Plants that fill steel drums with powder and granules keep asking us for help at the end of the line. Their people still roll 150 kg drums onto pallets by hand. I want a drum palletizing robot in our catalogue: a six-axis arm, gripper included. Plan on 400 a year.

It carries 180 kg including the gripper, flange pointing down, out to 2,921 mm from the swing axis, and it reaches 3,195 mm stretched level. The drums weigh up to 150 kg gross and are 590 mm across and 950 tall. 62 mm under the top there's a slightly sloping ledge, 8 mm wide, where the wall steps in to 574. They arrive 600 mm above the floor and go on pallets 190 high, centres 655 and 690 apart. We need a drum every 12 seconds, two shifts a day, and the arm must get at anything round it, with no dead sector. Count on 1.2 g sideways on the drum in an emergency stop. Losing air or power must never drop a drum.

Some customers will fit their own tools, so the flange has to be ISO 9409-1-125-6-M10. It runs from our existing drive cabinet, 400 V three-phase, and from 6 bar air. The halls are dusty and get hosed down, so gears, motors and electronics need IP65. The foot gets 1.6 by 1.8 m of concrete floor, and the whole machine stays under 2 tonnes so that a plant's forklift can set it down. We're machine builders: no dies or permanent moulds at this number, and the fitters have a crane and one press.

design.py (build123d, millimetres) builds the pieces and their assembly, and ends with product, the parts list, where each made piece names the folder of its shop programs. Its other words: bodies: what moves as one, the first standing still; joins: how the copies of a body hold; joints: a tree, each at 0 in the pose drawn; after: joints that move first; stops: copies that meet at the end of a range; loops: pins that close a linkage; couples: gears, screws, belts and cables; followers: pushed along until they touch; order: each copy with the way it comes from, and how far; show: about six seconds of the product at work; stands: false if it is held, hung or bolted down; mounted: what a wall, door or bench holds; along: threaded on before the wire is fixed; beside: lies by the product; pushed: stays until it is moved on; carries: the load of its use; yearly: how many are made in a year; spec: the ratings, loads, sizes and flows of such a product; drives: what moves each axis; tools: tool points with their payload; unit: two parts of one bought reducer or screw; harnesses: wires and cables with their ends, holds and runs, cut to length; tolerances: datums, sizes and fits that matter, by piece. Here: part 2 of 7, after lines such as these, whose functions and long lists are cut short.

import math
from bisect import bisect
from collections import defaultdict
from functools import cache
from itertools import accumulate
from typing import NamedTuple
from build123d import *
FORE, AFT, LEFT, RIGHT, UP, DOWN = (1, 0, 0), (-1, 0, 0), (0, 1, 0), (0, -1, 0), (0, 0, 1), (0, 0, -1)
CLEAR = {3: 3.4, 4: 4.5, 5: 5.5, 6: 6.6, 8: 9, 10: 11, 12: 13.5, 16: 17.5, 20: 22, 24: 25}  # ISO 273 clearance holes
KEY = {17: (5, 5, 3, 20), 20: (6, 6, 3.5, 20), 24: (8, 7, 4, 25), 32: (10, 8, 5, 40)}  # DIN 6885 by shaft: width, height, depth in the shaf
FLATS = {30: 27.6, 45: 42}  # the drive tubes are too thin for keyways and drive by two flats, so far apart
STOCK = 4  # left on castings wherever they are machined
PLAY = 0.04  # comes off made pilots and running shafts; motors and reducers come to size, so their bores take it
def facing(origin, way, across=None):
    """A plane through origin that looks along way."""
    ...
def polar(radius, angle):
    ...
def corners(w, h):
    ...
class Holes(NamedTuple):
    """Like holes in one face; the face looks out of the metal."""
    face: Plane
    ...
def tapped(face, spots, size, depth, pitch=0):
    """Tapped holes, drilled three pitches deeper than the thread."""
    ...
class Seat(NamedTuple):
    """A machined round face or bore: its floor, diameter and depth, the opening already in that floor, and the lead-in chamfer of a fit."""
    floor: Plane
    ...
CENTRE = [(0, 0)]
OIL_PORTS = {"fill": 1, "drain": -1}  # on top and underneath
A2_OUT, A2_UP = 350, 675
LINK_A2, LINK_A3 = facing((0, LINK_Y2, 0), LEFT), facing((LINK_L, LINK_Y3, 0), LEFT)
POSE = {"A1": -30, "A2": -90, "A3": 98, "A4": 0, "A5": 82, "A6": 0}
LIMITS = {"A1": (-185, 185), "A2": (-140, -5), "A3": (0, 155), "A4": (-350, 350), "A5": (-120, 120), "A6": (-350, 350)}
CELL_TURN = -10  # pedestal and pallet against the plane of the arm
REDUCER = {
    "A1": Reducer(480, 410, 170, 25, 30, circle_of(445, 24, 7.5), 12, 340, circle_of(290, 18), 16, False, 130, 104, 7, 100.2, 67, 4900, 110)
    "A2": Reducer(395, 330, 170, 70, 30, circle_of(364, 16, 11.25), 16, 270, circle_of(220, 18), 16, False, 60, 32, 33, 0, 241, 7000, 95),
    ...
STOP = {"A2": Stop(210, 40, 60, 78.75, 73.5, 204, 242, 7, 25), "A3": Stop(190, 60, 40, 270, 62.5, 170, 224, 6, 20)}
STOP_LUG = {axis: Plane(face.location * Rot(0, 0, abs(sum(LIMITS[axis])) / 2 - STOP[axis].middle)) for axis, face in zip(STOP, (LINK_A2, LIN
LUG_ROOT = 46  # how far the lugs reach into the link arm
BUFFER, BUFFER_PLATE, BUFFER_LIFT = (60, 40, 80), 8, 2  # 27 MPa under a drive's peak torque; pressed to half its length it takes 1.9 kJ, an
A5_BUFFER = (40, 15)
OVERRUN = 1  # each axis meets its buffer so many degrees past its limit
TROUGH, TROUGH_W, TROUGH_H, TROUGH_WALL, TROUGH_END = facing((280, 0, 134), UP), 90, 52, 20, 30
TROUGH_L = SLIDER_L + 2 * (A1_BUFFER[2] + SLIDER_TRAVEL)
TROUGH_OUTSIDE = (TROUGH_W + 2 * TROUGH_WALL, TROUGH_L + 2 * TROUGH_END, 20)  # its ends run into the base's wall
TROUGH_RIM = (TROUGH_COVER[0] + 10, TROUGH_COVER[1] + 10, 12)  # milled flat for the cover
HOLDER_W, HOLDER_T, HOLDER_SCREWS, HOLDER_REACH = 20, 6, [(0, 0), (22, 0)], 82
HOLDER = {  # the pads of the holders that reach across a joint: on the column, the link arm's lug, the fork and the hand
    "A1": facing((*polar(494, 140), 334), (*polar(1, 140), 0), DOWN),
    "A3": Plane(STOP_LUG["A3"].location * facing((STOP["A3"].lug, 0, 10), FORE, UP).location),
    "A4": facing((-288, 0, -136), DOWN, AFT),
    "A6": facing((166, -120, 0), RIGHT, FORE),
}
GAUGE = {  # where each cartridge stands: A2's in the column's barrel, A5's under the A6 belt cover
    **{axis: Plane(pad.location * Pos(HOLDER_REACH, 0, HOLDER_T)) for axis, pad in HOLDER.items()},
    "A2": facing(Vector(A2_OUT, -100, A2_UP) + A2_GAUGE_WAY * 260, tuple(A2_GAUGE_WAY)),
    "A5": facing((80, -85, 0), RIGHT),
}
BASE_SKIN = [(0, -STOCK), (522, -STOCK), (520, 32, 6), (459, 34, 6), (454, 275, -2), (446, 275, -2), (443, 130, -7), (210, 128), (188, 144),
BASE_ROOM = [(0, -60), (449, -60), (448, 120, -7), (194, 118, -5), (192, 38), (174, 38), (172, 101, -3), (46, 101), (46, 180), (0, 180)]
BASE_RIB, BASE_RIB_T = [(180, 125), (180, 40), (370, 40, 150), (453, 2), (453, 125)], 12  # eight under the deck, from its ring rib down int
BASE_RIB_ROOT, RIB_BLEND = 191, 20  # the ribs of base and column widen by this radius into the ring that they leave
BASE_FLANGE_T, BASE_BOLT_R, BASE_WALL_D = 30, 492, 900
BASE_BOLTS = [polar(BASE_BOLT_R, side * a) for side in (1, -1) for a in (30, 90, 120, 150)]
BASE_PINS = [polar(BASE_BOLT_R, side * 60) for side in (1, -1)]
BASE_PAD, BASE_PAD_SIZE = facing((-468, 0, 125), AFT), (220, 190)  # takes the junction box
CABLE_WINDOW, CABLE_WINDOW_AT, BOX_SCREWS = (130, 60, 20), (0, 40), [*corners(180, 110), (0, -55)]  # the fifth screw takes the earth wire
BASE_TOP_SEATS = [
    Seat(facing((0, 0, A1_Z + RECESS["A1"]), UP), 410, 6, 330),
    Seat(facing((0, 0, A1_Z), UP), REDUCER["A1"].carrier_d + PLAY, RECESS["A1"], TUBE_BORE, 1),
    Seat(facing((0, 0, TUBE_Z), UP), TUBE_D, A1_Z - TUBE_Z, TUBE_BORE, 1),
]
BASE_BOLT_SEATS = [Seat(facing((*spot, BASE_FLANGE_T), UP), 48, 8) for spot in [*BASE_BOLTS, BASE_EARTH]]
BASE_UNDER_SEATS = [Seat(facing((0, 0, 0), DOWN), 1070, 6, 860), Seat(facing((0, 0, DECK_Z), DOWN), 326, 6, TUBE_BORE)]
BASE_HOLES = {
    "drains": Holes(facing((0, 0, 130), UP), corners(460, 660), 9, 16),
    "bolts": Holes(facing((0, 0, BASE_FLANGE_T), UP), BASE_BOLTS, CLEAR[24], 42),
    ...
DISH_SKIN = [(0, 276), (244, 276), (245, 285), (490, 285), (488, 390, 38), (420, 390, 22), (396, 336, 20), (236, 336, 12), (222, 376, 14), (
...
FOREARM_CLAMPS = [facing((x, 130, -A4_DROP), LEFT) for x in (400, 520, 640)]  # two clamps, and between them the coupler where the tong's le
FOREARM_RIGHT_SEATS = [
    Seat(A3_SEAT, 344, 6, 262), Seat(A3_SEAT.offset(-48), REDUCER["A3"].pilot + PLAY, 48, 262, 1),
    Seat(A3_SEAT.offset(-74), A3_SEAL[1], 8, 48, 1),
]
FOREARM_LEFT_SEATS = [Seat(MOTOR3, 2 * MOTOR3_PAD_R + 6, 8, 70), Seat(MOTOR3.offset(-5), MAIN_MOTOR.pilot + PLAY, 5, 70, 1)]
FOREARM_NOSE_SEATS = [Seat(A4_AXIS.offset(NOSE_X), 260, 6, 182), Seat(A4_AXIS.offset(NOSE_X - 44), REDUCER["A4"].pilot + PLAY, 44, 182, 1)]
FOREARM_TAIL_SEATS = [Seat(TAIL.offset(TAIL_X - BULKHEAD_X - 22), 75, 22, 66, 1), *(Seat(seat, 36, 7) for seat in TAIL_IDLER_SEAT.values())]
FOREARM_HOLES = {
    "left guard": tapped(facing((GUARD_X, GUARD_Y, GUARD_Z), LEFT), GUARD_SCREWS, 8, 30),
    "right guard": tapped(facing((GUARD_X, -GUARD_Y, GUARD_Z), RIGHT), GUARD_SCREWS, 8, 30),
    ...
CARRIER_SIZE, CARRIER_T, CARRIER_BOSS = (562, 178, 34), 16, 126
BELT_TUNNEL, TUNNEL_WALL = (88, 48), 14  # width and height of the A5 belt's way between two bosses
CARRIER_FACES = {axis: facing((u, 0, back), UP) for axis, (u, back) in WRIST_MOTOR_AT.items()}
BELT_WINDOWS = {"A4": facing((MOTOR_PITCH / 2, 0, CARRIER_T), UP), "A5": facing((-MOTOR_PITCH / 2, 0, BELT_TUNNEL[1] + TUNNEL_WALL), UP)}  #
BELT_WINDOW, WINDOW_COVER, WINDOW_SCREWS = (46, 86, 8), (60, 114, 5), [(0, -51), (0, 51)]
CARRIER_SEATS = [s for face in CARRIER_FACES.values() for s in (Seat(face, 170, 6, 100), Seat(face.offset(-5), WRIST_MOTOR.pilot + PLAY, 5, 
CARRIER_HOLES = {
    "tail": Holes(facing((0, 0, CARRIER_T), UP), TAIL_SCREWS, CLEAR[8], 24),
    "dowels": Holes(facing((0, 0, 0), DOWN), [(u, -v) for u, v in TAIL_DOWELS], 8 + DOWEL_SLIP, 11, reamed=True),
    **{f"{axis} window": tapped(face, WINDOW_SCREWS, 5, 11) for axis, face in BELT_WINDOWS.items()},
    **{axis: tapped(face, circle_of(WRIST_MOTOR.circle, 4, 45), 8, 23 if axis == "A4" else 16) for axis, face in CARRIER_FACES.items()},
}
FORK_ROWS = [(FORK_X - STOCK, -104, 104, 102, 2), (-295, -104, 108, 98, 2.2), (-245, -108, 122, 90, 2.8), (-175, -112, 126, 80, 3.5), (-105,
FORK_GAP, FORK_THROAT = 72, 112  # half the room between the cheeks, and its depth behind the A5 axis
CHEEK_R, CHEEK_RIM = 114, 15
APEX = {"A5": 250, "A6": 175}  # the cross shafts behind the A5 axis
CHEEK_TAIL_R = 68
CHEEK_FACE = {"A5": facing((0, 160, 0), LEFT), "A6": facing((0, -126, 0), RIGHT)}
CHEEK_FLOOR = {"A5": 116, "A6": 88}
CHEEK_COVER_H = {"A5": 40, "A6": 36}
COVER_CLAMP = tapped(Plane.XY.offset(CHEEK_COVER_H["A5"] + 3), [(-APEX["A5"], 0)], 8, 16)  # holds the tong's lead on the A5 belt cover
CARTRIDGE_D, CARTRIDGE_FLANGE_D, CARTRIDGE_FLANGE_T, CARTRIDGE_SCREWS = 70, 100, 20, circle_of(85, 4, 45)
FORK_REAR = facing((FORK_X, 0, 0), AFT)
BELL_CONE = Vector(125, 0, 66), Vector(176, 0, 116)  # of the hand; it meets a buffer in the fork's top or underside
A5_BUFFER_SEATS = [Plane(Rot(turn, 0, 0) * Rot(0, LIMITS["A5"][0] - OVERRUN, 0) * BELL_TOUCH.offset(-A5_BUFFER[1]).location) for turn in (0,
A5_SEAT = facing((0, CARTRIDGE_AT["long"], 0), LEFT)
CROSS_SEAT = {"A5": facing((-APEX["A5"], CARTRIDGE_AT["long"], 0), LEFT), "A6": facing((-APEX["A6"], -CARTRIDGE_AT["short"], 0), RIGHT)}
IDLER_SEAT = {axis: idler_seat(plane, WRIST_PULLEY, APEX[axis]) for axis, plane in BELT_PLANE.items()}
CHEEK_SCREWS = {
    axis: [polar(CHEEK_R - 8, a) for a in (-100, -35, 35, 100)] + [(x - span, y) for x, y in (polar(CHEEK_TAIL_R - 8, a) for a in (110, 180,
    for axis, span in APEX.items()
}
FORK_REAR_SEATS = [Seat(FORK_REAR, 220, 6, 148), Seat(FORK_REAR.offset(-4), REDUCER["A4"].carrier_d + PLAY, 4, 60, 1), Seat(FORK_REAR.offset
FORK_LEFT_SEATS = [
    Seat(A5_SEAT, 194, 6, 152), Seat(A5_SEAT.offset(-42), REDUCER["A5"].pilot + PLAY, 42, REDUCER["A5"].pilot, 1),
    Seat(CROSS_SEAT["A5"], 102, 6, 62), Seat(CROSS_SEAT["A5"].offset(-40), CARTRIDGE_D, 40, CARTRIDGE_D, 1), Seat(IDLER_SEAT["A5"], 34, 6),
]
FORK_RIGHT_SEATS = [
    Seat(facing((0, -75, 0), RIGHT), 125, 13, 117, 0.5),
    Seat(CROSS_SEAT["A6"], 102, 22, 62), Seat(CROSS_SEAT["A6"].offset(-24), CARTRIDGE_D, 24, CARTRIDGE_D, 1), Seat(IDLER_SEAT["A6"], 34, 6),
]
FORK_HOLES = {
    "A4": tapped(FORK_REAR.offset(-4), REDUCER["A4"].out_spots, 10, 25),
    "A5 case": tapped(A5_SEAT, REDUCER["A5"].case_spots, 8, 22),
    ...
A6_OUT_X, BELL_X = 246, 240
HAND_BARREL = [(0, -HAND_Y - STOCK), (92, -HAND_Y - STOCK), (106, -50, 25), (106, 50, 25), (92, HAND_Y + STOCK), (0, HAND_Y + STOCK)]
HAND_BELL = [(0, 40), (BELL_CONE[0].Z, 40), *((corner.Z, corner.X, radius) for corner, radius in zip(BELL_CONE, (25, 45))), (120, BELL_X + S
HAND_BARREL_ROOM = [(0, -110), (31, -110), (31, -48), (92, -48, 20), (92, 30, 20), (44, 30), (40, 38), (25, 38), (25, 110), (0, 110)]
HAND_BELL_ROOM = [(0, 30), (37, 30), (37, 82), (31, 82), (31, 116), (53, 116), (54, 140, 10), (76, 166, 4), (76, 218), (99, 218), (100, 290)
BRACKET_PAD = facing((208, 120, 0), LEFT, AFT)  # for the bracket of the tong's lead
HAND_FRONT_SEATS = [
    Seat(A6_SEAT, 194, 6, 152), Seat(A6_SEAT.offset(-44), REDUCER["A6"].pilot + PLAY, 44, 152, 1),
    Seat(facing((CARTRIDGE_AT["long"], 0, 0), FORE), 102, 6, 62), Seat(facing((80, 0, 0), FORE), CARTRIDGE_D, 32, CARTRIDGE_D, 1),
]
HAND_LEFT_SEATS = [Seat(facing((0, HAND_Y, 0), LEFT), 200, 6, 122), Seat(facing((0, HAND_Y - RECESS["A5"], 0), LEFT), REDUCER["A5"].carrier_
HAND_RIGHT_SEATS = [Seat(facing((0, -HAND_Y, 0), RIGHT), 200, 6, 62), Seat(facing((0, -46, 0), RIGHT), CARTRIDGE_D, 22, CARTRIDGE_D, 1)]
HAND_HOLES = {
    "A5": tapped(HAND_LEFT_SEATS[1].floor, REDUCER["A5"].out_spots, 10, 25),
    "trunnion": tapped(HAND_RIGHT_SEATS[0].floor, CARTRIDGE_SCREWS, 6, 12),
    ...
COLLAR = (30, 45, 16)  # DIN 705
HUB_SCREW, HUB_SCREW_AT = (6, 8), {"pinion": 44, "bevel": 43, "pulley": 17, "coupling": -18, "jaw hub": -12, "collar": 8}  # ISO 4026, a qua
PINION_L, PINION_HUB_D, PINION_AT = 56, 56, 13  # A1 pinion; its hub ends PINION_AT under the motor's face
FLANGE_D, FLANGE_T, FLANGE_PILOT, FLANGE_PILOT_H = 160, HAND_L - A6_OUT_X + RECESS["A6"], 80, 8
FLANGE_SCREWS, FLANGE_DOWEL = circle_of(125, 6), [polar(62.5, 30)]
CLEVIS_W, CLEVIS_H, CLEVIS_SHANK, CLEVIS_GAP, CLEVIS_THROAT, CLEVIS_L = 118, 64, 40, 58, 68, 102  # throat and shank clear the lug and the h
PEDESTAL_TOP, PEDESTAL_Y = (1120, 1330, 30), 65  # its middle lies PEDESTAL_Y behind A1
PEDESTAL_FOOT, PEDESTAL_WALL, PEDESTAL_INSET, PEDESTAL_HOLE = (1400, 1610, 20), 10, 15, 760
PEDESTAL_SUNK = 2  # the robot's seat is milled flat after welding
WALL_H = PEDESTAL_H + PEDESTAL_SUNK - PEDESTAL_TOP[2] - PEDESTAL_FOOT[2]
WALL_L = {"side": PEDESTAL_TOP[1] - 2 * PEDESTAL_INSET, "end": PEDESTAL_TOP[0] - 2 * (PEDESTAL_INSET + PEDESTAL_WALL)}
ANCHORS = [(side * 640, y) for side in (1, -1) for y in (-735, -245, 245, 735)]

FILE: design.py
HATCH, HATCH_COVER, HATCH_SCREWS = (560, 300, 40), (630, 370, 20), [(x, y) for x in (-295, 0, 295) for y in (-168, 168)]  # reaches the harness loop under A1
PEDESTAL_FACE = Plane(Pos(0, -PEDESTAL_Y, PEDESTAL_TOP[2] - PEDESTAL_SUNK) * Rot(0, 0, -90 - POSE["A1"] - CELL_TURN))
PEDESTAL_HOLES = [tapped(PEDESTAL_FACE, BASE_BOLTS, 24, 37), Holes(PEDESTAL_FACE, BASE_PINS, 20, 19.5, reamed=True)]
PEDESTAL_SEAT = Seat(PEDESTAL_FACE, 1056, PEDESTAL_SUNK, PEDESTAL_HOLE)
PEDESTAL_CLAMPS = Holes(Plane.XY.offset(PEDESTAL_TOP[2]), corners(980, 1160), 9, PEDESTAL_TOP[2] + 2)  # hold it on the mill

# Boxes, guard and cable fittings
BOX = {"junction": (300, 170, 170), "converter": (240, 160, 44)}
BOX_WALL, BOX_FLOOR, BOX_CORNER, LID_T = 5, 6, 11, {"junction": 6, "converter": 3}
GASKET_T = 2.5  # squeezed 36%, until the lid bears on the washers in its corners
LID_SCREWS = {name: corners(w - 2 * BOX_CORNER, h - 2 * BOX_CORNER) for name, (w, h, _) in BOX.items()}
BOARD, BOARD_Y, BOARD_Z, BOARD_SCREWS = (200, 76, 1.6), -18, 16, [(x, y) for x in (-94, -13.5, 94) for y in (-32, 14)]  # resolver converter
BOARD_PLUGS = {name: (k - 3) * 27 for k, name in enumerate([*POSE, "data"])}
GLAND_FACE = facing((0, BOX["converter"][1] / 2, 22), LEFT)
CONVERTER_HOLES = [tapped(Plane.XY.offset(BOARD_Z), [(x, y + BOARD_Y) for x, y in BOARD_SCREWS], 3, 8), tapped(GLAND_FACE, [(x, 0) for x in BOARD_PLUGS.values()], 16, 10, 1.5)]
MOTOR_SOCKET_AT, MOTOR_SOCKET_CUT, MOTOR_SOCKET_SCREWS = (0, 30), (112, 36, 3), corners(130, 32)  # EN 175301-801 size 24 B
DATA_SOCKET_AT, AIR_SOCKET_AT = (-70, -30), (70, -30)
PLATE_FACE = Plane.XY.offset(LID_T["junction"])
PLATE_HOLES = [
    tapped(PLATE_FACE, [(x, y + MOTOR_SOCKET_AT[1]) for x, y in MOTOR_SOCKET_SCREWS], 4, 8), tapped(PLATE_FACE, [DATA_SOCKET_AT], 20, 10, 1.5),
    tapped(PLATE_FACE, [AIR_SOCKET_AT], 16, 10, 1.5),
]
GUARD_W, GUARD_T, GUARD_R, GUARD_DROP, GUARD_TOP = 60, 6, 10, 165, 14
GLAND = {16: (7.4, 20, 8, 20), 63: (35, 72, 14, 36)}  # by thread: bore, across flats, thread length, height; the large one is split, and a plug passes its hole beside the trunk
CLAMP_BORE, CLAMP_FOOT, CLAMP_W = {"main": 41, "trunk": 35, "tool": 16}, 18, 30
COUPLER, COUPLER_PORTS = (24, 50, 34), {"lead": (14, 24), "air": (-14, 24)}

# Drum tong, from the tool flange: x toward a jaw, z up
TONG_BLOCK, TONG_BLOCK_T, TONG_NOTCH = (180, 160), 24, (84, 12)  # the notch clears the jaws' teeth
TONG_PILOT_H = FLANGE_PILOT_H - 2
TONG_BORE = Seat(Plane.XY.offset(-TONG_BLOCK_T - 0.5), 60, TONG_BLOCK_T + TONG_PILOT_H + 0.5)  # saves weight
TONG_PLATE_T, JAW_T = 8, 10
JAW_PIVOT, JAW_KNEE, YOKE_AT = (90, -55), (120, -200), (200, -92)
TONG_PLATE_HALF = [(86, 0, 10), (234, -80, 16), (214, -122, 16), (96, -84, 40)]
TONG_PLATE_SCREWS, TONG_WINDOW, VALVE_Z = [(x, -TONG_BLOCK_T / 2) for x in (-58, 58)], (56, 28, 10), -42
TONG_PLATE_DOWEL = (78, -TONG_BLOCK_T / 2)  # two in each plate take the drum's tipping moment: 5.7 kN or 72 MPa each at 1.2 g
JAW_SPAN, JAW_PIN_D, JAW_BUSH, KNEE_PIN_D = 139, 20, (20, 23, 10), 16
GRIP_TURN = 10  # a jaw stands so far open on a drum, and its shoe is then upright
JAW_OUTLINE, JAW_TIP = [(257, -350, 60), (143, -190, 40), (110, -32, 20), (60, -32, 20), (99, -210, 60), (227, -360, 40)], [(299, -453, 3), (330, -453, 3)]  # the tip as it grips
JAW_WEB, JAW_WEB_AT, JAW_WEB_SCREWS = (160, 20), Pos(188, -286) * Rot(0, 0, -52), [(x, 0) for x in (-68, -38, 38, 68)]  # ties a jaw's two fingers against a side load
# As it grips, the drum's rim lies in a channel: on the lip, under the keeper and against the shoe between them. Both wrap 70 degrees of the drum, so it can't rock or slide out
SHOE_X, SHOE_Z, SHOE_BORE, SHOE_SCREWS = (284, 323), (-454, -382), 594, [(312, -440), (308, -402)]
RIM_PLATE_SCREWS = [(308, -36), (310, 0), (308, 36)]
LIP_CLEAR = 6  # the jaws shut and open with the lip so far under the rim, and 4 to spare each way
RIM_PLATE = {"lip": (574, [(331, 80, 20), (258, 165, 10), (220, 165)]), "keeper": (550, [(323, 68.5, 2), (283, 68.5, 2), (283, 82, 10), (252, 165, 10), (210, 165)])}  # bore, half outline
SECTOR_MODULE, SECTOR_BACKLASH, SECTOR_WEB = 5, 0.3, [(80, -80), (80, -34), (40, -34), (22, -26)]  # teeth on one finger of each jaw keep the drum centred
YOKE_SIZE, YOKE_PIN = (62, 157, 20), (12, 10, 10)  # ISO 7379 shoulder screw: shoulder, its length, thread
CYLINDER_BORE, CYLINDER_D, CYLINDER_ROD, CYLINDER_NOSE, CYLINDER_STROKE, EYE_D, EYE_W = 50, 57, 20, 45, 40, 42, 21
CYLINDER_Z = (-50, -76, -128, -152)  # behind the yoke end the rod lock, the front cap, the barrel and the rear cap
CYLINDER_PORTS, PORT_OUT = {"lock": (-30, 28), "open": (-63, -28), "shut": (-140, 0)}, 46  # each port's place on the cylinder, and on the valve
ELBOWS, ELBOW_L = {name: facing((PORT_OUT - 7, 0, CYLINDER_PORTS[name][0]), (0, *polar(1, turn))) for name, turn in (("open", 155), ("shut", 75))}, 20  # they lead the hoses under the swivel's lug
SENSOR_AT = (24, 34, -102)  # the position sensor's socket
CYLINDER_REACH = math.dist(YOKE_AT, JAW_KNEE)
VALVE_SIZE, VALVE_SCREWS, VALVE_INPUT, LATCH_OUTLET = (44, 108, 36), [(0, -38), (0, 38)], 45, (14, -10)
TONG_UNDER = facing((0, 0, -TONG_BLOCK_T), DOWN)
TONG_SIDES = [facing((0, side * TONG_BLOCK[1] / 2, -TONG_BLOCK_T / 2), (0, side, 0)) for side in (1, -1)]
# Air and signals cross A6 in a swivel round the tool flange, which bears none of the load. A bracket on the hand keeps its stator from turning and holds the lead
SWIVEL_D, SWIVEL_JOINT, SWIVEL_Z, SWIVEL_RACE = 212, 190, (2, 23), (196, 9, 16)  # the race: diameter, from, to
SWIVEL_SCREWS = [polar(87.5, side + a) for side in (0, 180) for a in (-30, 30)]
SWIVEL_LUG, SWIVEL_INLETS, SWIVEL_PORT_H = (160, 40), {"lead": (150, 10), "air": (150, -10)}, 8  # the stator's lug: how far out, width
SWIVEL_OUTLETS, SWIVEL_OUTLET_BLOCK, SWIVEL_OUTLET_X = (0, 108, -8), (98, 18), 41  # on the rotor, behind the rear plate
BRACKET_SECTION, BRACKET_RUNS, BRACKET_BEND, BRACKET_CLAMP_AT = (30, 6), (58, 33, 58), (60, 8), 43  # runs: tongue, foot, arm; bend: angle, inner radius
BRACKET_PLAY = 1  # of its tongue, a rolled and painted bar, in the slot of the stator's lug
TONG_HOLES = {
    "flange": Holes(TONG_UNDER, FLANGE_SCREWS, CLEAR[10], TONG_BLOCK_T + 1),
    "dowel": Holes(TONG_UNDER, FLANGE_DOWEL, 10, TONG_BLOCK_T + 2, reamed=True),
    "valve": tapped(TONG_UNDER, VALVE_SCREWS, 5, 14),
    "swivel": Holes(TONG_UNDER, SWIVEL_SCREWS, CLEAR[5], TONG_BLOCK_T + 1),
    **{f"side {k}": tapped(face, [(x, 0) for x, _ in TONG_PLATE_SCREWS], 10, 20) for k, face in enumerate(TONG_SIDES)},
    **{f"dowels {k}": Holes(face, [(side * TONG_PLATE_DOWEL[0], 0) for side in (1, -1)], 10, 17, reamed=True) for k, face in enumerate(TONG_SIDES)},
}
SHOE_HOLES = [tapped(facing((x, side * JAW_SPAN / 2, z), (0, side, 0)), CENTRE, 8, 18) for side in (1, -1) for x, z in SHOE_SCREWS]
SHOE_PLATE_HOLES = {name: tapped(facing((0, 0, z), way), RIM_PLATE_SCREWS, 8, 23) for name, z, way in zip(RIM_PLATE, SHOE_Z, (DOWN, UP))}
JAW_WEB_HOLES = [tapped(facing((0, 0, side * JAW_SPAN / 2), (0, 0, side)), JAW_WEB_SCREWS, 10, 23) for side in (-1, 1)]
YOKE_SEAT = Seat(Plane.XY.offset(-YOKE_SIZE[2] / 2 - 1), CYLINDER_NOSE + 0.1, YOKE_SIZE[2] + 1, 0, 0.5)
YOKE_HOLES = [tapped(facing((0, side * YOKE_SIZE[1] / 2, 0), (0, side, 0)), CENTRE, YOKE_PIN[2], 20) for side in (1, -1)]
PIN = {"clevis": (PIVOT_D, CLEVIS_W + 0.4), "jaw": (JAW_PIN_D, TONG_BLOCK[1] + 2 * TONG_PLATE_T + 0.2), "knee": (KNEE_PIN_D, JAW_SPAN + 2 * JAW_T + 0.2)}  # diameter, grip
CIRCLIP = {  # DIN 471: groove and its width, thickness, back, lugs' height and width, plier holes, gap
    25: (23.9, 1.3, 1.2, 3, 4.4, 4, 2, 4.2), 20: (19, 1.3, 1.2, 2.6, 4, 4, 2, 3.6), 16: (15.2, 1.1, 1, 2.2, 3.7, 3.4, 1.7, 3),
}
PIN_TIP, KNEE_SPACER_D = 4, 20

# Latch: two hooks on the left knee pin fall over the right one as the jaws grip; a small cylinder lifts them by their cross bar
LATCH_T, LATCH_EYE_D, LATCH_SHANK, LATCH_PLAY, LATCH_SIDE_PLAY = 6, 34, 22, 0.8, 0.5
LATCH_BARB = [(-27, 39, 3), (-3, -9, 1.5), (0, -5), (0, 11, 3), (30, 11, 100)]  # from the face that the knee bears on
LATCH_BAR_AT, LATCH_BAR_D, LATCH_BAR_L = (-145, 11), 10, JAW_SPAN - 2 * (LATCH_T + LATCH_SIDE_PLAY)
LATCH_BAR_HOLES = [tapped(facing((0, 0, side * LATCH_BAR_L / 2), (0, 0, side)), CENTRE, 5, 13) for side in (1, -1)]
LATCH_PLATE, LATCH_PLATE_T = [(22, 22, 6), (8, 48, 8), (-8, 48, 8), (-22, 24, 6), (-68, 24, 6)], 8  # half its outline; it lies under the valve
LATCH_PLATE_Z = VALVE_Z - VALVE_SIZE[2] / 2 - LATCH_PLATE_T
LATCH_CYLINDER, LATCH_BORE, LATCH_STROKE, LATCH_ROD, LATCH_ROD_OUT = (36, 52), 20, 15, 9, 6  # ISO 21287: side and length; the rod is square
LATCH_CYLINDER_SCREWS, LATCH_CYLINDER_GRIP, LATCH_PORT, LATCH_SWITCH = corners(22, 22), 48, (32, 0, -45), (10, -22, -39)
LIFTER_Z = LATCH_PLATE_Z - LATCH_CYLINDER[1] - LATCH_ROD_OUT - LATCH_STROKE
LIFTER_HALF, LIFTER_T, LIFTER_SLOT, LIFTER_DROP = [(10, 0, 3), (39, -30, 6), (39, -54, 6)], 15, (66, LATCH_BAR_D + 0.4), 40.5  # the bar runs along the slot as the jaws move
RANGER, RANGER_X, RANGER_SCREWS = (20, 44, 23), -56, [(0, -17), (0, 17)]  # a laser finds the height of each drum's rim and of each new pallet

# The work: a pallet with its first four drums; conveyors, infeed and light curtain are left out
PALLET, PALLET_AT, PALLET_NOTCH, PALLET_DECK = (2140, 1340, 190), (235, -2020), 170, 50
PALLET_TUNNELS = [(-935, -135), (-5, 205), (235, 795)]
DRUM_D, DRUM_H, DRUM_PITCH, DRUMS_AT = 590, 950, (655, 690), (-175, -2045)
DRUM_BODY, DRUM_RIM_H = 574, 62


# ---------------------------------------------------------------- sketches and features that many pieces share


def outline(points, plane=Plane.XY):
    """A sketch through corners (x, y), or (x, y, radius) where the corner is rounded; a negative radius is a bevel."""
    turn = sum(a[0] * b[1] - b[0] * a[1] for a, b in zip(points, [*points[1:], points[0]]))
    with BuildSketch(plane) as shape:
        Polygon(*[p[:2] for p in points[::1 if turn > 0 else -1]], align=None)
        for x, y, radius in (p for p in points if len(p) == 3):
            (fillet if radius > 0 else chamfer)(shape.vertices().sort_by_distance((x, y, 0))[0], abs(radius))
    return shape.sketch


def discs(d, plane=Plane.XY, spots=CENTRE, bore=0):
    with BuildSketch(plane) as shape:
        with Locations(*spots):
            Circle(d / 2)
            if bore:
                Circle(bore / 2, mode=Mode.SUBTRACT)
    return shape.sketch


def panel(w, h, radius=0, plane=Plane.XY, at=(0, 0)):
    return outline([(at[0] + x, at[1] + y, radius)[:3 if radius else 2] for x, y in corners(w, h)], plane)


def pear(big, small, span, plane):
    """Two circles and their tangents: radius big at the origin, radius small at x = -span."""
    lean = 90 + math.degrees(math.asin((big - small) / span))
    (ax, ay), (bx, by) = polar(big, lean), polar(small, lean)
    with BuildSketch(plane) as shape:
        with BuildLine():
            ThreePointArc((ax, -ay), (big, 0), (ax, ay))
            Line((ax, ay), (bx - span, by))
            ThreePointArc((bx - span, by), (-span - small, 0), (bx - span, -by))
            Line((bx - span, -by), (ax, -ay))
        make_face()
    return shape.sketch


def spin(profile, plane=Plane.XY, mode=Mode.ADD):
    """Revolves corners (radius, z) about the plane's normal."""
    revolve(outline(profile, Plane(plane.origin, plane.x_dir, -plane.y_dir)), Axis(plane.origin, plane.z_dir), mode=mode)


def sleeve(bore, d, z0, z1, edge=0):
    """Half section of a bar or tube with chamfered ends."""
    outside = [(d / 2 - edge, z0), (d / 2, z0 + edge), (d / 2, z1 - edge), (d / 2 - edge, z1)] if edge else [(d / 2, z0), (d / 2, z1)]
    return [(bore / 2, z0), *outside, (bore / 2, z1)]


def drill(*groups):
    for h in groups:
        r = h.d / 2
        mouth = [(h.tap / 2, 0), (h.tap / 2, -h.tap_depth), (r, -h.tap_depth)] if h.tap else [(r, 0)]
        with BuildPart(mode=Mode.PRIVATE) as hole:
            spin([(0, 0), *mouth, (r, -h.depth), (0, -h.depth - 0.6 * r)])
        add([h.face.location * Pos(*spot) * hole.part for spot in h.spots], mode=Mode.SUBTRACT)


def machine(*seats):
    for s in seats:
        r = s.d / 2
        mouth = [(r, s.depth - s.lead), (r + s.lead, s.depth)] if s.lead else [(r, s.depth)]
        spin([(0, 0), (r, 0), *mouth, (0, s.depth)], s.floor, Mode.SUBTRACT)


def face_off(plane):
    extrude(panel(900, 900, plane=plane), 2 * STOCK, mode=Mode.SUBTRACT)


def key_slot(d, z):
    """The outline of a parallel key at z on a shaft, on the floor of its keyway; it looks along +x."""
    width, _, depth, length = KEY[d]
    with BuildSketch(facing((d / 2 - depth, 0, z), FORE, UP)) as shape:
        SlotOverall(length, width)
    return shape.sketch


def keyed_bore(d, plane=Plane.XY, play=PLAY):
    """A hub's bore with its keyway, or with its two flats."""
    with BuildSketch(plane) as shape:
        Circle((d + play) / 2)  # motor shafts and ground shafting come to size, so the hub takes the fit
        if d in FLATS:
            Rectangle(2 * d, FLATS[d] + PLAY, mode=Mode.INTERSECT)
        else:
            width, height, depth, _ = KEY[d]
            Rectangle(d / 2 + height - depth + 0.3, width + PLAY, align=(Align.MIN, Align.CENTER))
    return shape.sketch


# ---------------------------------------------------------------- sculpted bodies


def section(x, y0, y1, high, full):
    """The outline across X at x: y0 to y1 wide, high to each side of the parting plane, with 2.5 degrees of draft. full: 2 is round, 6 nearly square."""
    y, half, count, edges = (y0 + y1) / 2, (y1 - y0) / 2, 18, []
    lean, flat = min(math.tan(math.radians(2.5)) * high, 0.5 * half), max(half - high, 0) ** 2 / half
    turns = [k * math.pi / 400 for k in range(201)]
    quarter = [(flat + (half - flat - lean * math.sin(t) ** (2 / full)) * abs(math.cos(t)) ** (2 / full), high * math.sin(t) ** (2 / full)) for t in turns[:-1]] + [(0, high)]
    fine = quarter + [(-u, v) for u, v in quarter[-2::-1]]
    run = [0, *accumulate(math.hypot((b[0] - a[0]) / half, (b[1] - a[1]) / high) for a, b in zip(fine, fine[1:]))]
    spots = [(bisect(run, s := run[-1] * k / count) - 1, s) for k in range(1, count)]
    points = [fine[0], *([a + (b - a) * (s - run[i]) / (run[i + 1] - run[i]) for a, b in zip(fine[i], fine[i + 1])] for i, s in spots), fine[-1]]
    for side in (1, -1):
        ways = [Vector(0, -lean, way * side * high) * (run[-1] / count) for way in (1, -1)]
        edges.append(Edge.make_spline([Vector(x, y + u, side * v) for u, v in points], ways, parameters=list(range(count + 1)), scale=False))
    return Wire(edges)


def even(rows, count):
    """Rows at even steps, on curves that pass through the given ones and never overshoot them."""
    steps = [math.hypot(b[0] - a[0], max(abs(v - u) for u, v in zip(a[1:4], b[1:4]))) for a, b in zip(rows, rows[1:])]
    rates = [[(v - u) / h for u, v in zip(a, b)] for a, b, h in zip(rows, rows[1:], steps)]
    slopes = [rates[0], *([2 * p * q / (p + q) if p * q > 0 else 0 for p, q in zip(a, b)] for a, b in zip(rates, rates[1:])), rates[-1]]
    out = []
    for i in range(count):
        s, k = i * sum(steps) / (count - 1), 0
        while k < len(steps) - 1 and s > steps[k]:
            s, k = s - steps[k], k + 1
        t, h = s / steps[k], steps[k]
        out.append([(1 + 2 * t) * (1 - t) ** 2 * a + t * (1 - t) ** 2 * h * p + t * t * (3 - 2 * t) * b + t * t * (t - 1) * h * q for a, b, p, q in zip(rows[k], rows[k + 1], slopes[k], slopes[k + 1])])
    return out


def inset(rows, wall):
    return [(x, y0 + wall, y1 - wall, high - wall, full) for x, y0, y1, high, full in rows]


def hub_end(row, tip, way):
    """Rows that close a link round its joint axis at row, narrowing to tip = (y0, y1)."""
    x, y0, y1, radius, full = row
    arcs = [polar(1, a) for a in (78, 66, 54, 42, 30, 20, 12, 7)]
    return [(x + way * radius * c, y0 + (tip[0] - y0) * (2 * c + c ** 4) / 3, y1 + (tip[1] - y1) * c * c, radius * s, full) for c, s in arcs]


def sculpt(rows, count, plane=Plane.XY):
    """A smooth body along X through rows (x, y0, y1, high, full)."""
    return Solid.make_loft([plane * section(*row) for row in even(rows, count)])


# ---------------------------------------------------------------- castings: skin, less the cored room, then machined


def boss(d, plane, length, mode=Mode.ADD, spot=(0, 0)):
    """A round boss that ends in the plane and widens with its draft behind it."""
    spin([(0, 0), (d / 2, 0), (d / 2 + length * 0.035, -length), (0, -length)], Plane(plane.location * Pos(*spot)), mode)


def holder_pad(face, height):
    span = HOLDER_SCREWS[1][0]
    extrude(panel(span + HOLDER_W, HOLDER_W, 6, face, (span / 2, 0)), -height, taper=-1.5)


def blend(part, radius):
    """Rounds the creases that the last feature has left."""
    fillet(part.edges(Select.NEW), radius)


def ribs(profile, thick, angles, root):
    """Radial ribs with the side view profile (radius, height), blended into a ring of radius root."""
    reach, top = (max(corner[k] for corner in profile) + STOCK for k in (0, 1))
    with BuildPart() as star:
        with BuildSketch() as plan:
            Circle(root)
            for angle in angles:
                Rectangle(reach, thick, rotation=angle, align=(Align.MIN, Align.CENTER))
            fillet(plan.vertices().sort_by_distance((0, 0, 0))[:2 * len(angles)], RIB_BLEND)
        extrude(amount=top)
        spin(profile, mode=Mode.INTERSECT)
    return star.part


@cache
def base_skin():
    with BuildPart() as skin:
        spin(BASE_SKIN)
        with BuildPart() as pad:
            extrude(panel(*BASE_PAD_SIZE, 15, BASE_PAD), -45)
            extrude(discs(BASE_WALL_D), 400, mode=Mode.SUBTRACT)
        with BuildPart() as trough:
            extrude(panel(*TROUGH_OUTSIDE, TROUGH.offset(TROUGH_H + STOCK)), -TROUGH_H - 3 * STOCK, taper=-1.5)
            extrude(discs(BASE_WALL_D), 400, mode=Mode.INTERSECT)
        extrude(panel(TROUGH_W - 2 * STOCK, TROUGH_L - 2 * STOCK, 8, TROUGH.offset(STOCK)), TROUGH_H + 1, taper=-1.5, mode=Mode.SUBTRACT)
    return skin.part


@cache
def base_room():
    with BuildPart() as room:
        spin(BASE_ROOM)
        add(ribs(BASE_RIB, BASE_RIB_T, [45 * k + 22.5 for k in range(8)], BASE_RIB_ROOT), mode=Mode.SUBTRACT)
        extrude(panel(*CABLE_WINDOW, BASE_PAD, CABLE_WINDOW_AT), 45, both=True)
        boss(40, BASE_HOLES["clamp"].face, 20, Mode.SUBTRACT)
    return room.part


def make_base():
    with BuildPart() as base:
        add(base_skin())
        add(base_room(), mode=Mode.SUBTRACT)
        extrude(panel(TROUGH_W, TROUGH_L, 12, TROUGH), TROUGH_H + 2 * STOCK, mode=Mode.SUBTRACT)
        extrude(panel(*TROUGH_RIM, TROUGH.offset(TROUGH_H)), 2 * STOCK, mode=Mode.SUBTRACT)
        machine(*BASE_TOP_SEATS, *BASE_BOLT_SEATS, *BASE_UNDER_SEATS)
        drill(*BASE_HOLES.values())
    return base.part


def neck(wall, drop=0):
    with BuildPart() as body:
        loft([panel(x1 - x0 - 2 * wall, y1 - y0 - 2 * wall, NECK_R - wall, Plane.XY.offset(z - drop), ((x0 + x1) / 2, (y0 + y1) / 2)) for z, x0, x1, y0, y1 in NECK_ROWS])
    return body.part


def ear(points, face):
    middle = Plane.XZ.offset(-face.offset(-8 - EAR_T / 2).origin.Y)
    with BuildPart() as plate:
        with BuildSketch(middle):
            add(outline(points))
            add(discs(2 * EAR_R + 1, spots=[TRUNNION[::2]]))
        extrude(amount=EAR_T / 2, both=True)
        fillet(plate.faces().filter_by(Axis.Y).edges(), 8)
        boss(84, face, 12)
    return plate.part


@cache
def column_skin():
    with BuildPart() as skin:
        spin(BARREL_SKIN, SHOULDER)
        add(neck(0))
        blend(skin, 8)
        spin(DISH_SKIN)
        blend(skin, 10)
        add(ear(OUTER_EAR, EAR_FACES[0]))
        add(ear(INNER_EAR, EAR_FACES[1]))
        boss(EAR_BOSS_SIZE[0], EAR_BOSS, EAR_BOSS_SIZE[1])
        for angle in GUSSETS_AT:
            extrude(outline(GUSSET, Plane.XZ.rotated((0, 0, angle))), DISH_RIB_T / 2, both=True)
        boss(256, MOTOR1.offset(STOCK), 52)
        extrude(panel(160, 200, 8, CONVERTER_WALL, (0, 52)), -14)
        for face, length in zip(COLUMN_CLAMPS, (66, 12, 22)):
            boss(44, face, length)
        holder_pad(HOLDER["A1"], 9)
        boss(24, GAUGE["A2"], 5)
    return skin.part

@cache
def column_room():
    with BuildPart() as room:
        add(neck(NECK_WALL, 10))
        spin(BARREL_SKIN, SHOULDER, Mode.SUBTRACT)
        spin(NECK_HUB, mode=Mode.SUBTRACT)
        blend(room, NECK_BLEND)
        spin(DISH_ROOM)
        add(ribs(DISH_RIB, DISH_RIB_T, DISH_RIBS_AT, DISH_RIB_ROOT), mode=Mode.SUBTRACT)
        extrude(outline(EAR_RIB, Plane.XZ.offset(EAR_GAP + EAR_T / 2 - TRUNNION[1])), DISH_RIB_T / 2, both=True, mode=Mode.SUBTRACT)
        spin(GEAR_ROOM)
        extrude(discs(92, MOTOR1), 40, both=True)
        spin(BARREL_ROOM, SHOULDER)
        extrude(outline(both_sides(FEED_RIB), facing((A2_OUT, FEED_RIB_Y[1], A2_UP), RIGHT)), FEED_RIB_Y[1] - FEED_RIB_Y[0], mode=Mode.SUBTRACT)
        blend(room, 3)
        extrude(discs(30, COLUMN_CLAMPS[2]), -28, mode=Mode.SUBTRACT)
    return room.part


def make_rotating_column():
    with BuildPart() as column:
        add(column_skin())
        add(column_room(), mode=Mode.SUBTRACT)
        machine(*COLUMN_UNDER_SEATS, *COLUMN_TOP_SEATS, *COLUMN_RIGHT_SEATS, *COLUMN_LEFT_SEATS)
        drill(*COLUMN_HOLES.values())
    return column.part


def link_body(wall):
    rows = inset(LINK_ROWS, wall)
    low, high = [(y0 + 2 * wall, y1 - wall) for y0, y1 in LINK_TIPS]
    return sculpt([*hub_end(rows[0], low, -1)[::-1], *rows, *hub_end(rows[-1], high, 1)], 40)


def lug_outline(axis, plane):
    """Each flank of a stop lug lies flat on its buffer at the end of the travel."""
    s, (low, high) = STOP[axis], LIMITS[axis]
    lean = 180 - s.half - (high - low) / 2 - OVERRUN
    flank = [tuple(Vector(s.radius + side * s.wide / 2, -BUFFER[2]).rotate(Axis.Z, lean))[:2] for side in (-1, 1)] + [(s.lug, HOLDER_W)]
    return outline([(x, side * y, 3) for side in (1, -1) for x, y in flank[::side]], plane)


@cache
def link_skin():
    with BuildPart() as skin:
        add(link_body(0))
        spin(LINK_HUBS[0], LINK_A2)
        spin(LINK_HUBS[1], LINK_A3)
        for axis, s in STOP.items():
            extrude(lug_outline(axis, STOP_LUG[axis].offset(-LUG_ROOT)), LUG_ROOT + s.high + BUFFER_LIFT)
        extrude(discs(PORT_D, LINK_PORT.offset(STOCK)), -22)
        for face in HUB_BOSSES:
            boss(HUB_BOSS_SIZE[0], face, HUB_BOSS_SIZE[1])
        with BuildPart() as lug:
            extrude(pear(1.5 * LUG_R, LUG_R, LUG_OUT - 120, facing((0, TRUNNION[1], 120), LEFT, DOWN)), LUG_T, both=True)
            extrude(outline([(TRUNNION[1] + side * (LUG_T / 2 + lean), z) for side, lean, z in ((-1, 5, 120), (1, 5, 120), (1, -1, 350), (-1, -1, 350))], Plane.YZ), 150, both=True, mode=Mode.INTERSECT)
            cheeks = lug.faces().sort_by(Axis.Y)
            fillet(cheeks[0].edges() + cheeks[-1].edges(), LUG_EDGE)
        blend(skin, LUG_BLEND)
    return skin.part


@cache
def link_room():
    with BuildPart() as room:
        add(link_body(LINK_WALL))
        for face, hub in zip((LINK_A2, LINK_A3), LINK_HUBS):  # the two bolting flanges
            extrude(discs(2 * hub[3][0] + 10, face), -LINK_FLANGE_T - STOCK, mode=Mode.SUBTRACT)
        boss(244, LINK_BOLT_FACES[0].offset(STOCK), LINK_PAD + STOCK, Mode.SUBTRACT)
        extrude(lug_outline("A3", STOP_LUG["A3"]), -LUG_ROOT, mode=Mode.SUBTRACT)
        for seat, d in LINK_COVERS:  # collars that carry the covers
            extrude(discs(d + 26, seat.offset(-20)), 200, mode=Mode.SUBTRACT)
        extrude(discs(PORT_D + 4, LINK_PORT), -26, mode=Mode.SUBTRACT)
        for (seat, d), flange in zip(LINK_COVERS, LINK_OUTER_SEATS[2:]):
            deep = seat.origin.Y - flange.floor.origin.Y
            spin([(0, 170), (d / 2 + 6, 170), (d / 2 + 2, STOCK), (d / 2 - COVER_RIM, STOCK), (d / 2 - COVER_RIM, -40), (flange.inner / 2, -40), (flange.inner / 2, deep - 80), (0, deep - 80)], seat)
        extrude(discs(PORT_BORE, LINK_PORT), 50, both=True)
    return room.part


def make_link_arm():
    with BuildPart() as link:
        add(link_skin())
        add(link_room(), mode=Mode.SUBTRACT)
        machine(*LINK_INNER_SEATS, *LINK_OUTER_SEATS)
        drill(*LINK_HOLES.values())
    return link.part


@cache
def forearm_skin():
    with BuildPart() as skin:
        add(sculpt(FOREARM_ROWS, 20, Plane.XZ))
        spin(NOSE_RING, A4_AXIS)
        boss(2 * A3_BOSS_R, A3_SEAT.offset(STOCK), 120)
        blend(skin, 6)
        boss(2 * MOTOR3_PAD_R, MOTOR3.offset(STOCK), 40)
        blend(skin, 3)
        for side in ("left guard", "right guard"):
            extrude(panel(64, 30, 8, FOREARM_HOLES[side].face), -22, taper=-10)
        for face in FOREARM_CLAMPS:
            boss(36, face, 20)
        ridge = FOREARM_HOLES["A3 notch"].face
        extrude(panel(30, 24, 6, facing(ridge.from_local_coords((-12, 0, -15.3)), RIGHT, tuple(ridge.z_dir))), -70, taper=-1.5)
    return skin.part


@cache
def forearm_room():
    with BuildPart() as room:
        add(sculpt(inset(FOREARM_ROWS, FOREARM_WALL), 20, Plane.XZ))
        extrude(panel(700, 300, plane=TAIL.offset(-24)), 40, mode=Mode.SUBTRACT)  # tail flange
        extrude(discs(300, A4_AXIS.offset(NOSE_X - 46)), 60, mode=Mode.SUBTRACT)  # nose flange
        extrude(discs(2 * A3_BOSS_R - 6, A3_SEAT), -88, mode=Mode.SUBTRACT)  # floor of the A3 oil room
        extrude(discs(2 * MOTOR3_PAD_R - 10, MOTOR3), -33, mode=Mode.SUBTRACT)
        extrude(panel(*TAIL_OPENING, TAIL.offset(-28)), 80)
        extrude(panel(256, 300, plane=TAIL.offset(TAIL_X - BULKHEAD_X)), -24, mode=Mode.SUBTRACT)  # bearing bridge
        spin(BULKHEAD_HOLE, TAIL)
        extrude(discs(REDUCER["A4"].pilot - 2 * STOCK, A4_AXIS.offset(NOSE_X)), 60, both=True)
        spin(A3_OIL_ROOM, A3_SEAT)
        extrude(discs(70, MOTOR3), 50, both=True)
    return room.part


def make_forearm():
    with BuildPart() as forearm:
        add(forearm_skin())
        add(forearm_room(), mode=Mode.SUBTRACT)
        face_off(TAIL)
        machine(*FOREARM_RIGHT_SEATS, *FOREARM_LEFT_SEATS, *FOREARM_NOSE_SEATS, *FOREARM_TAIL_SEATS)
        drill(*FOREARM_HOLES.values())
    return forearm.part


@cache
def carrier_skin():
    with BuildPart() as skin:
        extrude(panel(*CARRIER_SIZE, Plane.XY.offset(-STOCK)), CARRIER_T + STOCK, taper=3)
        for face in CARRIER_FACES.values():
            extrude(panel(CARRIER_BOSS, CARRIER_BOSS, 16, face.offset(STOCK)), -face.origin.Z, taper=-1.5)
            blend(skin, 3)
        wide, high = BELT_TUNNEL[0] + 2 * TUNNEL_WALL, BELT_TUNNEL[1] + TUNNEL_WALL
        extrude(panel(MOTOR_PITCH, wide, plane=Plane.XY.offset(high), at=(-MOTOR_PITCH / 2, 0)), -high, taper=-1.5)
    return skin.part


@cache
def carrier_room():
    with BuildPart() as room:
        for face in CARRIER_FACES.values():
            extrude(discs(100, face.offset(30)), -face.origin.Z - 60)
        extrude(panel(MOTOR_PITCH, BELT_TUNNEL[0], plane=Plane.XY.offset(-30), at=(-MOTOR_PITCH / 2, 0)), BELT_TUNNEL[1] + 30)
        for face in BELT_WINDOWS.values():
            extrude(panel(*BELT_WINDOW, face.offset(25)), -face.origin.Z - 55)
    return room.part


def make_motor_carrier():
    with BuildPart() as carrier:
        add(carrier_skin())
        add(carrier_room(), mode=Mode.SUBTRACT)
        face_off(facing((0, 0, 0), DOWN))
        machine(*CARRIER_SEATS)
        drill(*CARRIER_HOLES.values())
    return carrier.part


def cheek(axis, less, plane):
    return pear(CHEEK_R - less, CHEEK_TAIL_R - less, APEX[axis], plane)


@cache
def fork_skin():
    with BuildPart() as skin:
        add(sculpt(FORK_ROWS, 10))
        for axis, face in CHEEK_FACE.items():
            with BuildPart() as side:
                extrude(cheek(axis, 0, face.offset(STOCK)), FORK_GAP - 14 - abs(face.origin.Y) - STOCK)
                fillet(side.faces().sort_by(Axis(face.origin, face.z_dir))[0].edges(), 22)
        for name in OIL_PORTS:
            boss(30, FORK_HOLES[name].face, 14)
        holder_pad(HOLDER["A4"], 42)
        for face in A5_BUFFER_SEATS:
            spin([(0, 0), (A5_BUFFER[0] / 2 + 4, 0, 3), (A5_BUFFER[0] / 2 + 12, 20), (0, 20)], face, Mode.SUBTRACT)
        for side in (1, -1):  # the throat's edges clear the hand's neck while a buffer gives
            extrude(discs(2 * BELL_CONE[0].Z + 2, Plane(Rot(0, side * (LIMITS["A5"][1] + 4), 0) * Plane.YZ.location)), 140, mode=Mode.SUBTRACT)
    return skin.part


@cache
def fork_room():
    with BuildPart() as room:
        add(sculpt(inset(FORK_ROWS, 16), 10))
        extrude(panel(152, 130, 12, at=(-210, 18)), 120, both=True, mode=Mode.INTERSECT)  # bevel gear room
        for face in A5_BUFFER_SEATS:
            spin([(0, 0), (38, 0), (34, -10), (12, -12), (10, -26), (0, -26)], face, Mode.SUBTRACT)
        extrude(panel(2 * FORK_THROAT + 100, 2 * FORK_GAP, 8, at=(50, 0)), 140, both=True)
        for axis, face in CHEEK_FACE.items():
            extrude(cheek(axis, CHEEK_RIM, face.offset(CHEEK_FLOOR[axis] - abs(face.origin.Y))), 90)
            extrude(discs(CARTRIDGE_D - 2 * STOCK, CROSS_SEAT[axis]), 45, both=True)
            boss(30, IDLER_SEAT[axis].offset(STOCK), abs(IDLER_SEAT[axis].origin.Y) + STOCK + 1 - CHEEK_FLOOR[axis], Mode.SUBTRACT)
        extrude(discs(REDUCER["A5"].pilot - 2 * STOCK, A5_SEAT), 50, both=True)
        extrude(discs(117, FORK_RIGHT_SEATS[0].floor), 30, both=True)
        extrude(discs(94, CROSS_SEAT["A6"].offset(STOCK)), 30)
        extrude(discs(60, FORK_REAR), 50, both=True)
    return room.part


def make_wrist_fork():
    with BuildPart() as fork:
        add(fork_skin())
        add(fork_room(), mode=Mode.SUBTRACT)
        for face in CHEEK_FACE.values():
            face_off(face)
        machine(*FORK_REAR_SEATS, *FORK_LEFT_SEATS, *FORK_RIGHT_SEATS)
        drill(*FORK_HOLES.values())
    return fork.part


def cover_dome(axis, wall, bottom):
    with BuildPart() as dome:
        extrude(cheek(axis, 14 + wall, Plane.XY.offset(bottom)), CHEEK_COVER_H[axis] - wall - bottom, taper=5)
        fillet(dome.faces().sort_by(Axis.Z)[-1].edges(), 22 - wall)
    return dome.part


@cache
def cheek_cover_skin(axis):
    with BuildPart() as skin:
        extrude(cheek(axis, 0, Plane.XY.offset(-STOCK)), 7 + STOCK, taper=3)
        add(cover_dome(axis, 0, 0))
        blend(skin, 2)
        for spot in COVER_CLAMP.spots * (axis == "A5"):
            boss(28, COVER_CLAMP.face, 5, spot=spot)
    return skin.part


@cache
def cheek_cover_room(axis):
    with BuildPart() as room:
        add(cover_dome(axis, 5, -10))
        if axis == "A5":
            extrude(discs(18, COVER_CLAMP.face, COVER_CLAMP.spots), -13, mode=Mode.SUBTRACT)
    return room.part


def make_cheek_cover(axis):
    with BuildPart() as cover:
        add(cheek_cover_skin(axis))
        add(cheek_cover_room(axis), mode=Mode.SUBTRACT)
        face_off(facing((0, 0, 0), DOWN))
        extrude(discs(CLEAR[5], spots=CHEEK_SCREWS[axis]), 7, mode=Mode.SUBTRACT)
        if axis == "A5":
            drill(COVER_CLAMP)
    return cover.part


@cache
def hand_skin():
    with BuildPart() as skin:
        spin(HAND_BARREL, facing((0, 0, 0), LEFT, AFT))
        spin(HAND_BELL, facing((0, 0, 0), FORE))
        blend(skin, 5)
        holder_pad(HOLDER["A6"], 28)
        holder_pad(BRACKET_PAD, 12)
    return skin.part


@cache
def hand_room():
    with BuildPart() as room:
        spin(HAND_BARREL_ROOM, facing((0, 0, 0), LEFT, AFT))
        spin(HAND_BELL_ROOM, facing((0, 0, 0), FORE))
    return room.part


def make_hand_housing():
    with BuildPart() as hand:
        add(hand_skin())
        add(hand_room(), mode=Mode.SUBTRACT)
        face_off(facing((BELL_X, 0, 0), FORE))
        machine(*HAND_FRONT_SEATS, *HAND_LEFT_SEATS, *HAND_RIGHT_SEATS)
        drill(*HAND_HOLES.values())
    return hand.part


# ---------------------------------------------------------------- boxes, covers, guard and board


@cache
def box_skin(name):
    w, h, deep = BOX[name]
    with BuildPart() as skin:
        extrude(panel(w, h, 14, Plane.XY.offset(deep + STOCK)), -deep - STOCK, taper=1.2)
    return skin.part


@cache
def box_room(name):
    w, h, deep = BOX[name]
    with BuildPart() as room:
        extrude(panel(w - 2 * BOX_WALL, h - 2 * BOX_WALL, 9, Plane.XY.offset(deep + 30)), BOX_FLOOR - deep - 30, taper=1.2)
        fillet(room.faces().sort_by(Axis.Z)[0].edges(), 3)
        extrude(discs(18, Plane.XY.offset(deep + STOCK), LID_SCREWS[name]), -deep, mode=Mode.SUBTRACT)
        if name == "converter":
            extrude(discs(9, spots=CONVERTER_HOLES[0].spots), BOARD_Z + STOCK, mode=Mode.SUBTRACT)
    return room.part


def box_holes(name):
    floor = Plane.XY.offset(BOX_FLOOR)
    fixing = Holes(floor, BOX_SCREWS, CLEAR[8], 8) if name == "junction" else Holes(floor, COLUMN_HOLES["box"].spots, CLEAR[6], 8)
    return [fixing, tapped(Plane.XY.offset(BOX[name][2]), LID_SCREWS[name], 6, 13)]


def make_box(name):
    with BuildPart() as box:
        add(box_skin(name))
        add(box_room(name), mode=Mode.SUBTRACT)
        face_off(Plane.XY.offset(BOX[name][2]))
        drill(*box_holes(name))
        if name == "junction":
            extrude(panel(*CABLE_WINDOW, at=CABLE_WINDOW_AT), 2 * BOX_FLOOR, mode=Mode.SUBTRACT)
        else:
            extrude(discs(10, CONVERTER_HOLES[0].face, CONVERTER_HOLES[0].spots), 2 * STOCK, mode=Mode.SUBTRACT)
            drill(*CONVERTER_HOLES)
    return box.part


def lid_blank(name):
    with BuildSketch() as blank:
        add(panel(*BOX[name][:2], 14))
        add(discs(CLEAR[6], spots=LID_SCREWS[name]), mode=Mode.SUBTRACT)
        if name == "junction":
            add(panel(*MOTOR_SOCKET_CUT, at=MOTOR_SOCKET_AT), mode=Mode.SUBTRACT)
    return blank.sketch


def cover_blank(d, holes, gland):
    with BuildSketch() as blank:
        add(discs(d, bore=63.5 * gland))
        add(discs(CLEAR[6], spots=LINK_HOLES[holes].spots), mode=Mode.SUBTRACT)
    return blank.sketch


def plate_of(blank, thickness, *holes):
    with BuildPart() as plate:
        extrude(blank, thickness)
        drill(*holes)
    return plate.part


def make_connector_plate():
    return plate_of(lid_blank("junction"), LID_T["junction"], *PLATE_HOLES)


def make_converter_lid():
    return plate_of(lid_blank("converter"), LID_T["converter"])


def make_gasket(name):
    w, h, _ = BOX[name]
    with BuildPart() as gasket:
        with BuildSketch():
            add(panel(w, h, 14))
            add(panel(w - 2 * BOX_WALL, h - 2 * BOX_WALL, 9), mode=Mode.SUBTRACT)
            add(discs(18, spots=LID_SCREWS[name]))
            add(discs(12, spots=LID_SCREWS[name]), mode=Mode.SUBTRACT)
        extrude(amount=GASKET_T)
    return gasket.part


def make_shoulder_cover():
    return plate_of(cover_blank(LINK_COVERS[0][1], "A2 cover", True), COVER_T)


def make_elbow_cover():
    return plate_of(cover_blank(LINK_COVERS[1][1], "A3 cover", False), COVER_T)


def make_port_cover():
    return plate_of(cover_blank(PORT_D, "port", True), COVER_T)


def make_window_cover():
    with BuildPart() as cover:
        extrude(panel(*WINDOW_COVER), COVER_T)
        extrude(discs(CLEAR[5], spots=WINDOW_SCREWS), COVER_T, mode=Mode.SUBTRACT)
    return cover.part


def make_converter_board():
    with BuildPart() as board:
        extrude(panel(*BOARD[:2]), BOARD[2])
        extrude(discs(3.2, spots=BOARD_SCREWS), BOARD[2], mode=Mode.SUBTRACT)
    return board.part


def guard_hole():
    return Holes(Plane.XY.offset(GUARD_T), CENTRE, CLEAR[8], GUARD_T + 1)


def make_cable_guard():
    height = GUARD_T + GUARD_DROP + GUARD_TOP
    with BuildPart() as guard:
        for wall, mode in ((GUARD_T, Mode.ADD), (0, Mode.SUBTRACT)):
            y, z = GUARD_Y + wall, GUARD_T - wall
            extrude(outline([(-y, height), (-y, z, GUARD_R + wall), (y, z, GUARD_R + wall), (y, height)], Plane.YZ), GUARD_W / 2, both=True, mode=mode)
        extrude(discs(CLEAR[8], facing((0, 0, height - GUARD_TOP), LEFT), GUARD_SCREWS), GUARD_Y + GUARD_T, both=True, mode=Mode.SUBTRACT)
        drill(guard_hole())
    return guard.part


# ---------------------------------------------------------------- pedestal


def pedestal_top_blank():
    with BuildSketch() as blank:
        add(panel(*PEDESTAL_TOP[:2], 15))
        add(discs(PEDESTAL_HOLE, spots=[(0, -PEDESTAL_Y)]), mode=Mode.SUBTRACT)
    return blank.sketch


def pedestal_foot_blank():
    with BuildSketch() as blank:
        add(panel(*PEDESTAL_FOOT[:2], 30))
        add(panel(PEDESTAL_TOP[0] - 120, PEDESTAL_TOP[1] - 140, 40), mode=Mode.SUBTRACT)
    return blank.sketch


def anchor_holes():
    return Holes(Plane.XY.offset(PEDESTAL_FOOT[2]), ANCHORS, CLEAR[20], PEDESTAL_FOOT[2] + 2)


def make_pedestal_top():
    with BuildPart() as top:
        extrude(pedestal_top_blank(), PEDESTAL_TOP[2])
        machine(PEDESTAL_SEAT)
        drill(PEDESTAL_CLAMPS, *PEDESTAL_HOLES)
    return top.part


def make_pedestal_foot():
    return plate_of(pedestal_foot_blank(), PEDESTAL_FOOT[2], anchor_holes())


def make_pedestal_wall(which):
    return plate_of(panel(WALL_L[which], WALL_H), PEDESTAL_WALL)


def pedestal_back_blank():
    with BuildSketch() as blank:
        add(panel(WALL_L["end"], WALL_H))
        add(panel(*HATCH), mode=Mode.SUBTRACT)
    return blank.sketch


def hatch_holes():
    return tapped(Plane.XY.offset(PEDESTAL_WALL), HATCH_SCREWS, 6, PEDESTAL_WALL + 3)


def make_pedestal_back():
    return plate_of(pedestal_back_blank(), PEDESTAL_WALL, hatch_holes())


def make_hatch_cover():
    with BuildPart() as cover:
        extrude(panel(*HATCH_COVER), COVER_T)
        extrude(discs(CLEAR[6], spots=HATCH_SCREWS), COVER_T, mode=Mode.SUBTRACT)
    return cover.part


# ---------------------------------------------------------------- shafts, gears and other turned pieces


def turned(profile):
    with BuildPart() as piece:
        spin(profile)
    return piece.part


def half_tooth(module, teeth, radius, backlash):
    """Half the angle that an involute tooth fills at radius, in radians."""
    pressure = math.radians(20)
    roll = math.acos(min(module * teeth / 2 * math.cos(pressure) / radius, 1))
    return (math.pi / 2 - backlash / module) / teeth + math.tan(pressure) - pressure - math.tan(roll) + roll


def tooth_corners(module, teeth, which, backlash):
    radii = [module * (teeth / 2 + h) for h in (-1.25, -0.9, -0.5, 0, 0.5, 1)]
    flank = [(r, math.degrees(half_tooth(module, teeth, r, backlash))) for r in radii]
    return [polar(r, 360 * k / teeth + a) for k in which for r, a in [(r, -a) for r, a in flank] + flank[::-1]]


def spur_teeth(module, teeth, plane):
    return outline(tooth_corners(module, teeth, range(teeth), 0.1), plane)

def hub_hole(kind, bore, outside=0, side=1):
    """The tapped hole of a hub's set screw."""
    r = {"pinion": PINION_HUB_D, "bevel": bevel_hub(bore), "collar": COLLAR[1]}.get(kind, outside) / 2
    return tapped(facing((0, r, side * HUB_SCREW_AT[kind]), LEFT), CENTRE, HUB_SCREW[0], r - bore / 2 + 3)


def bevel_hub(bore):
    return max(38, bore + 16)
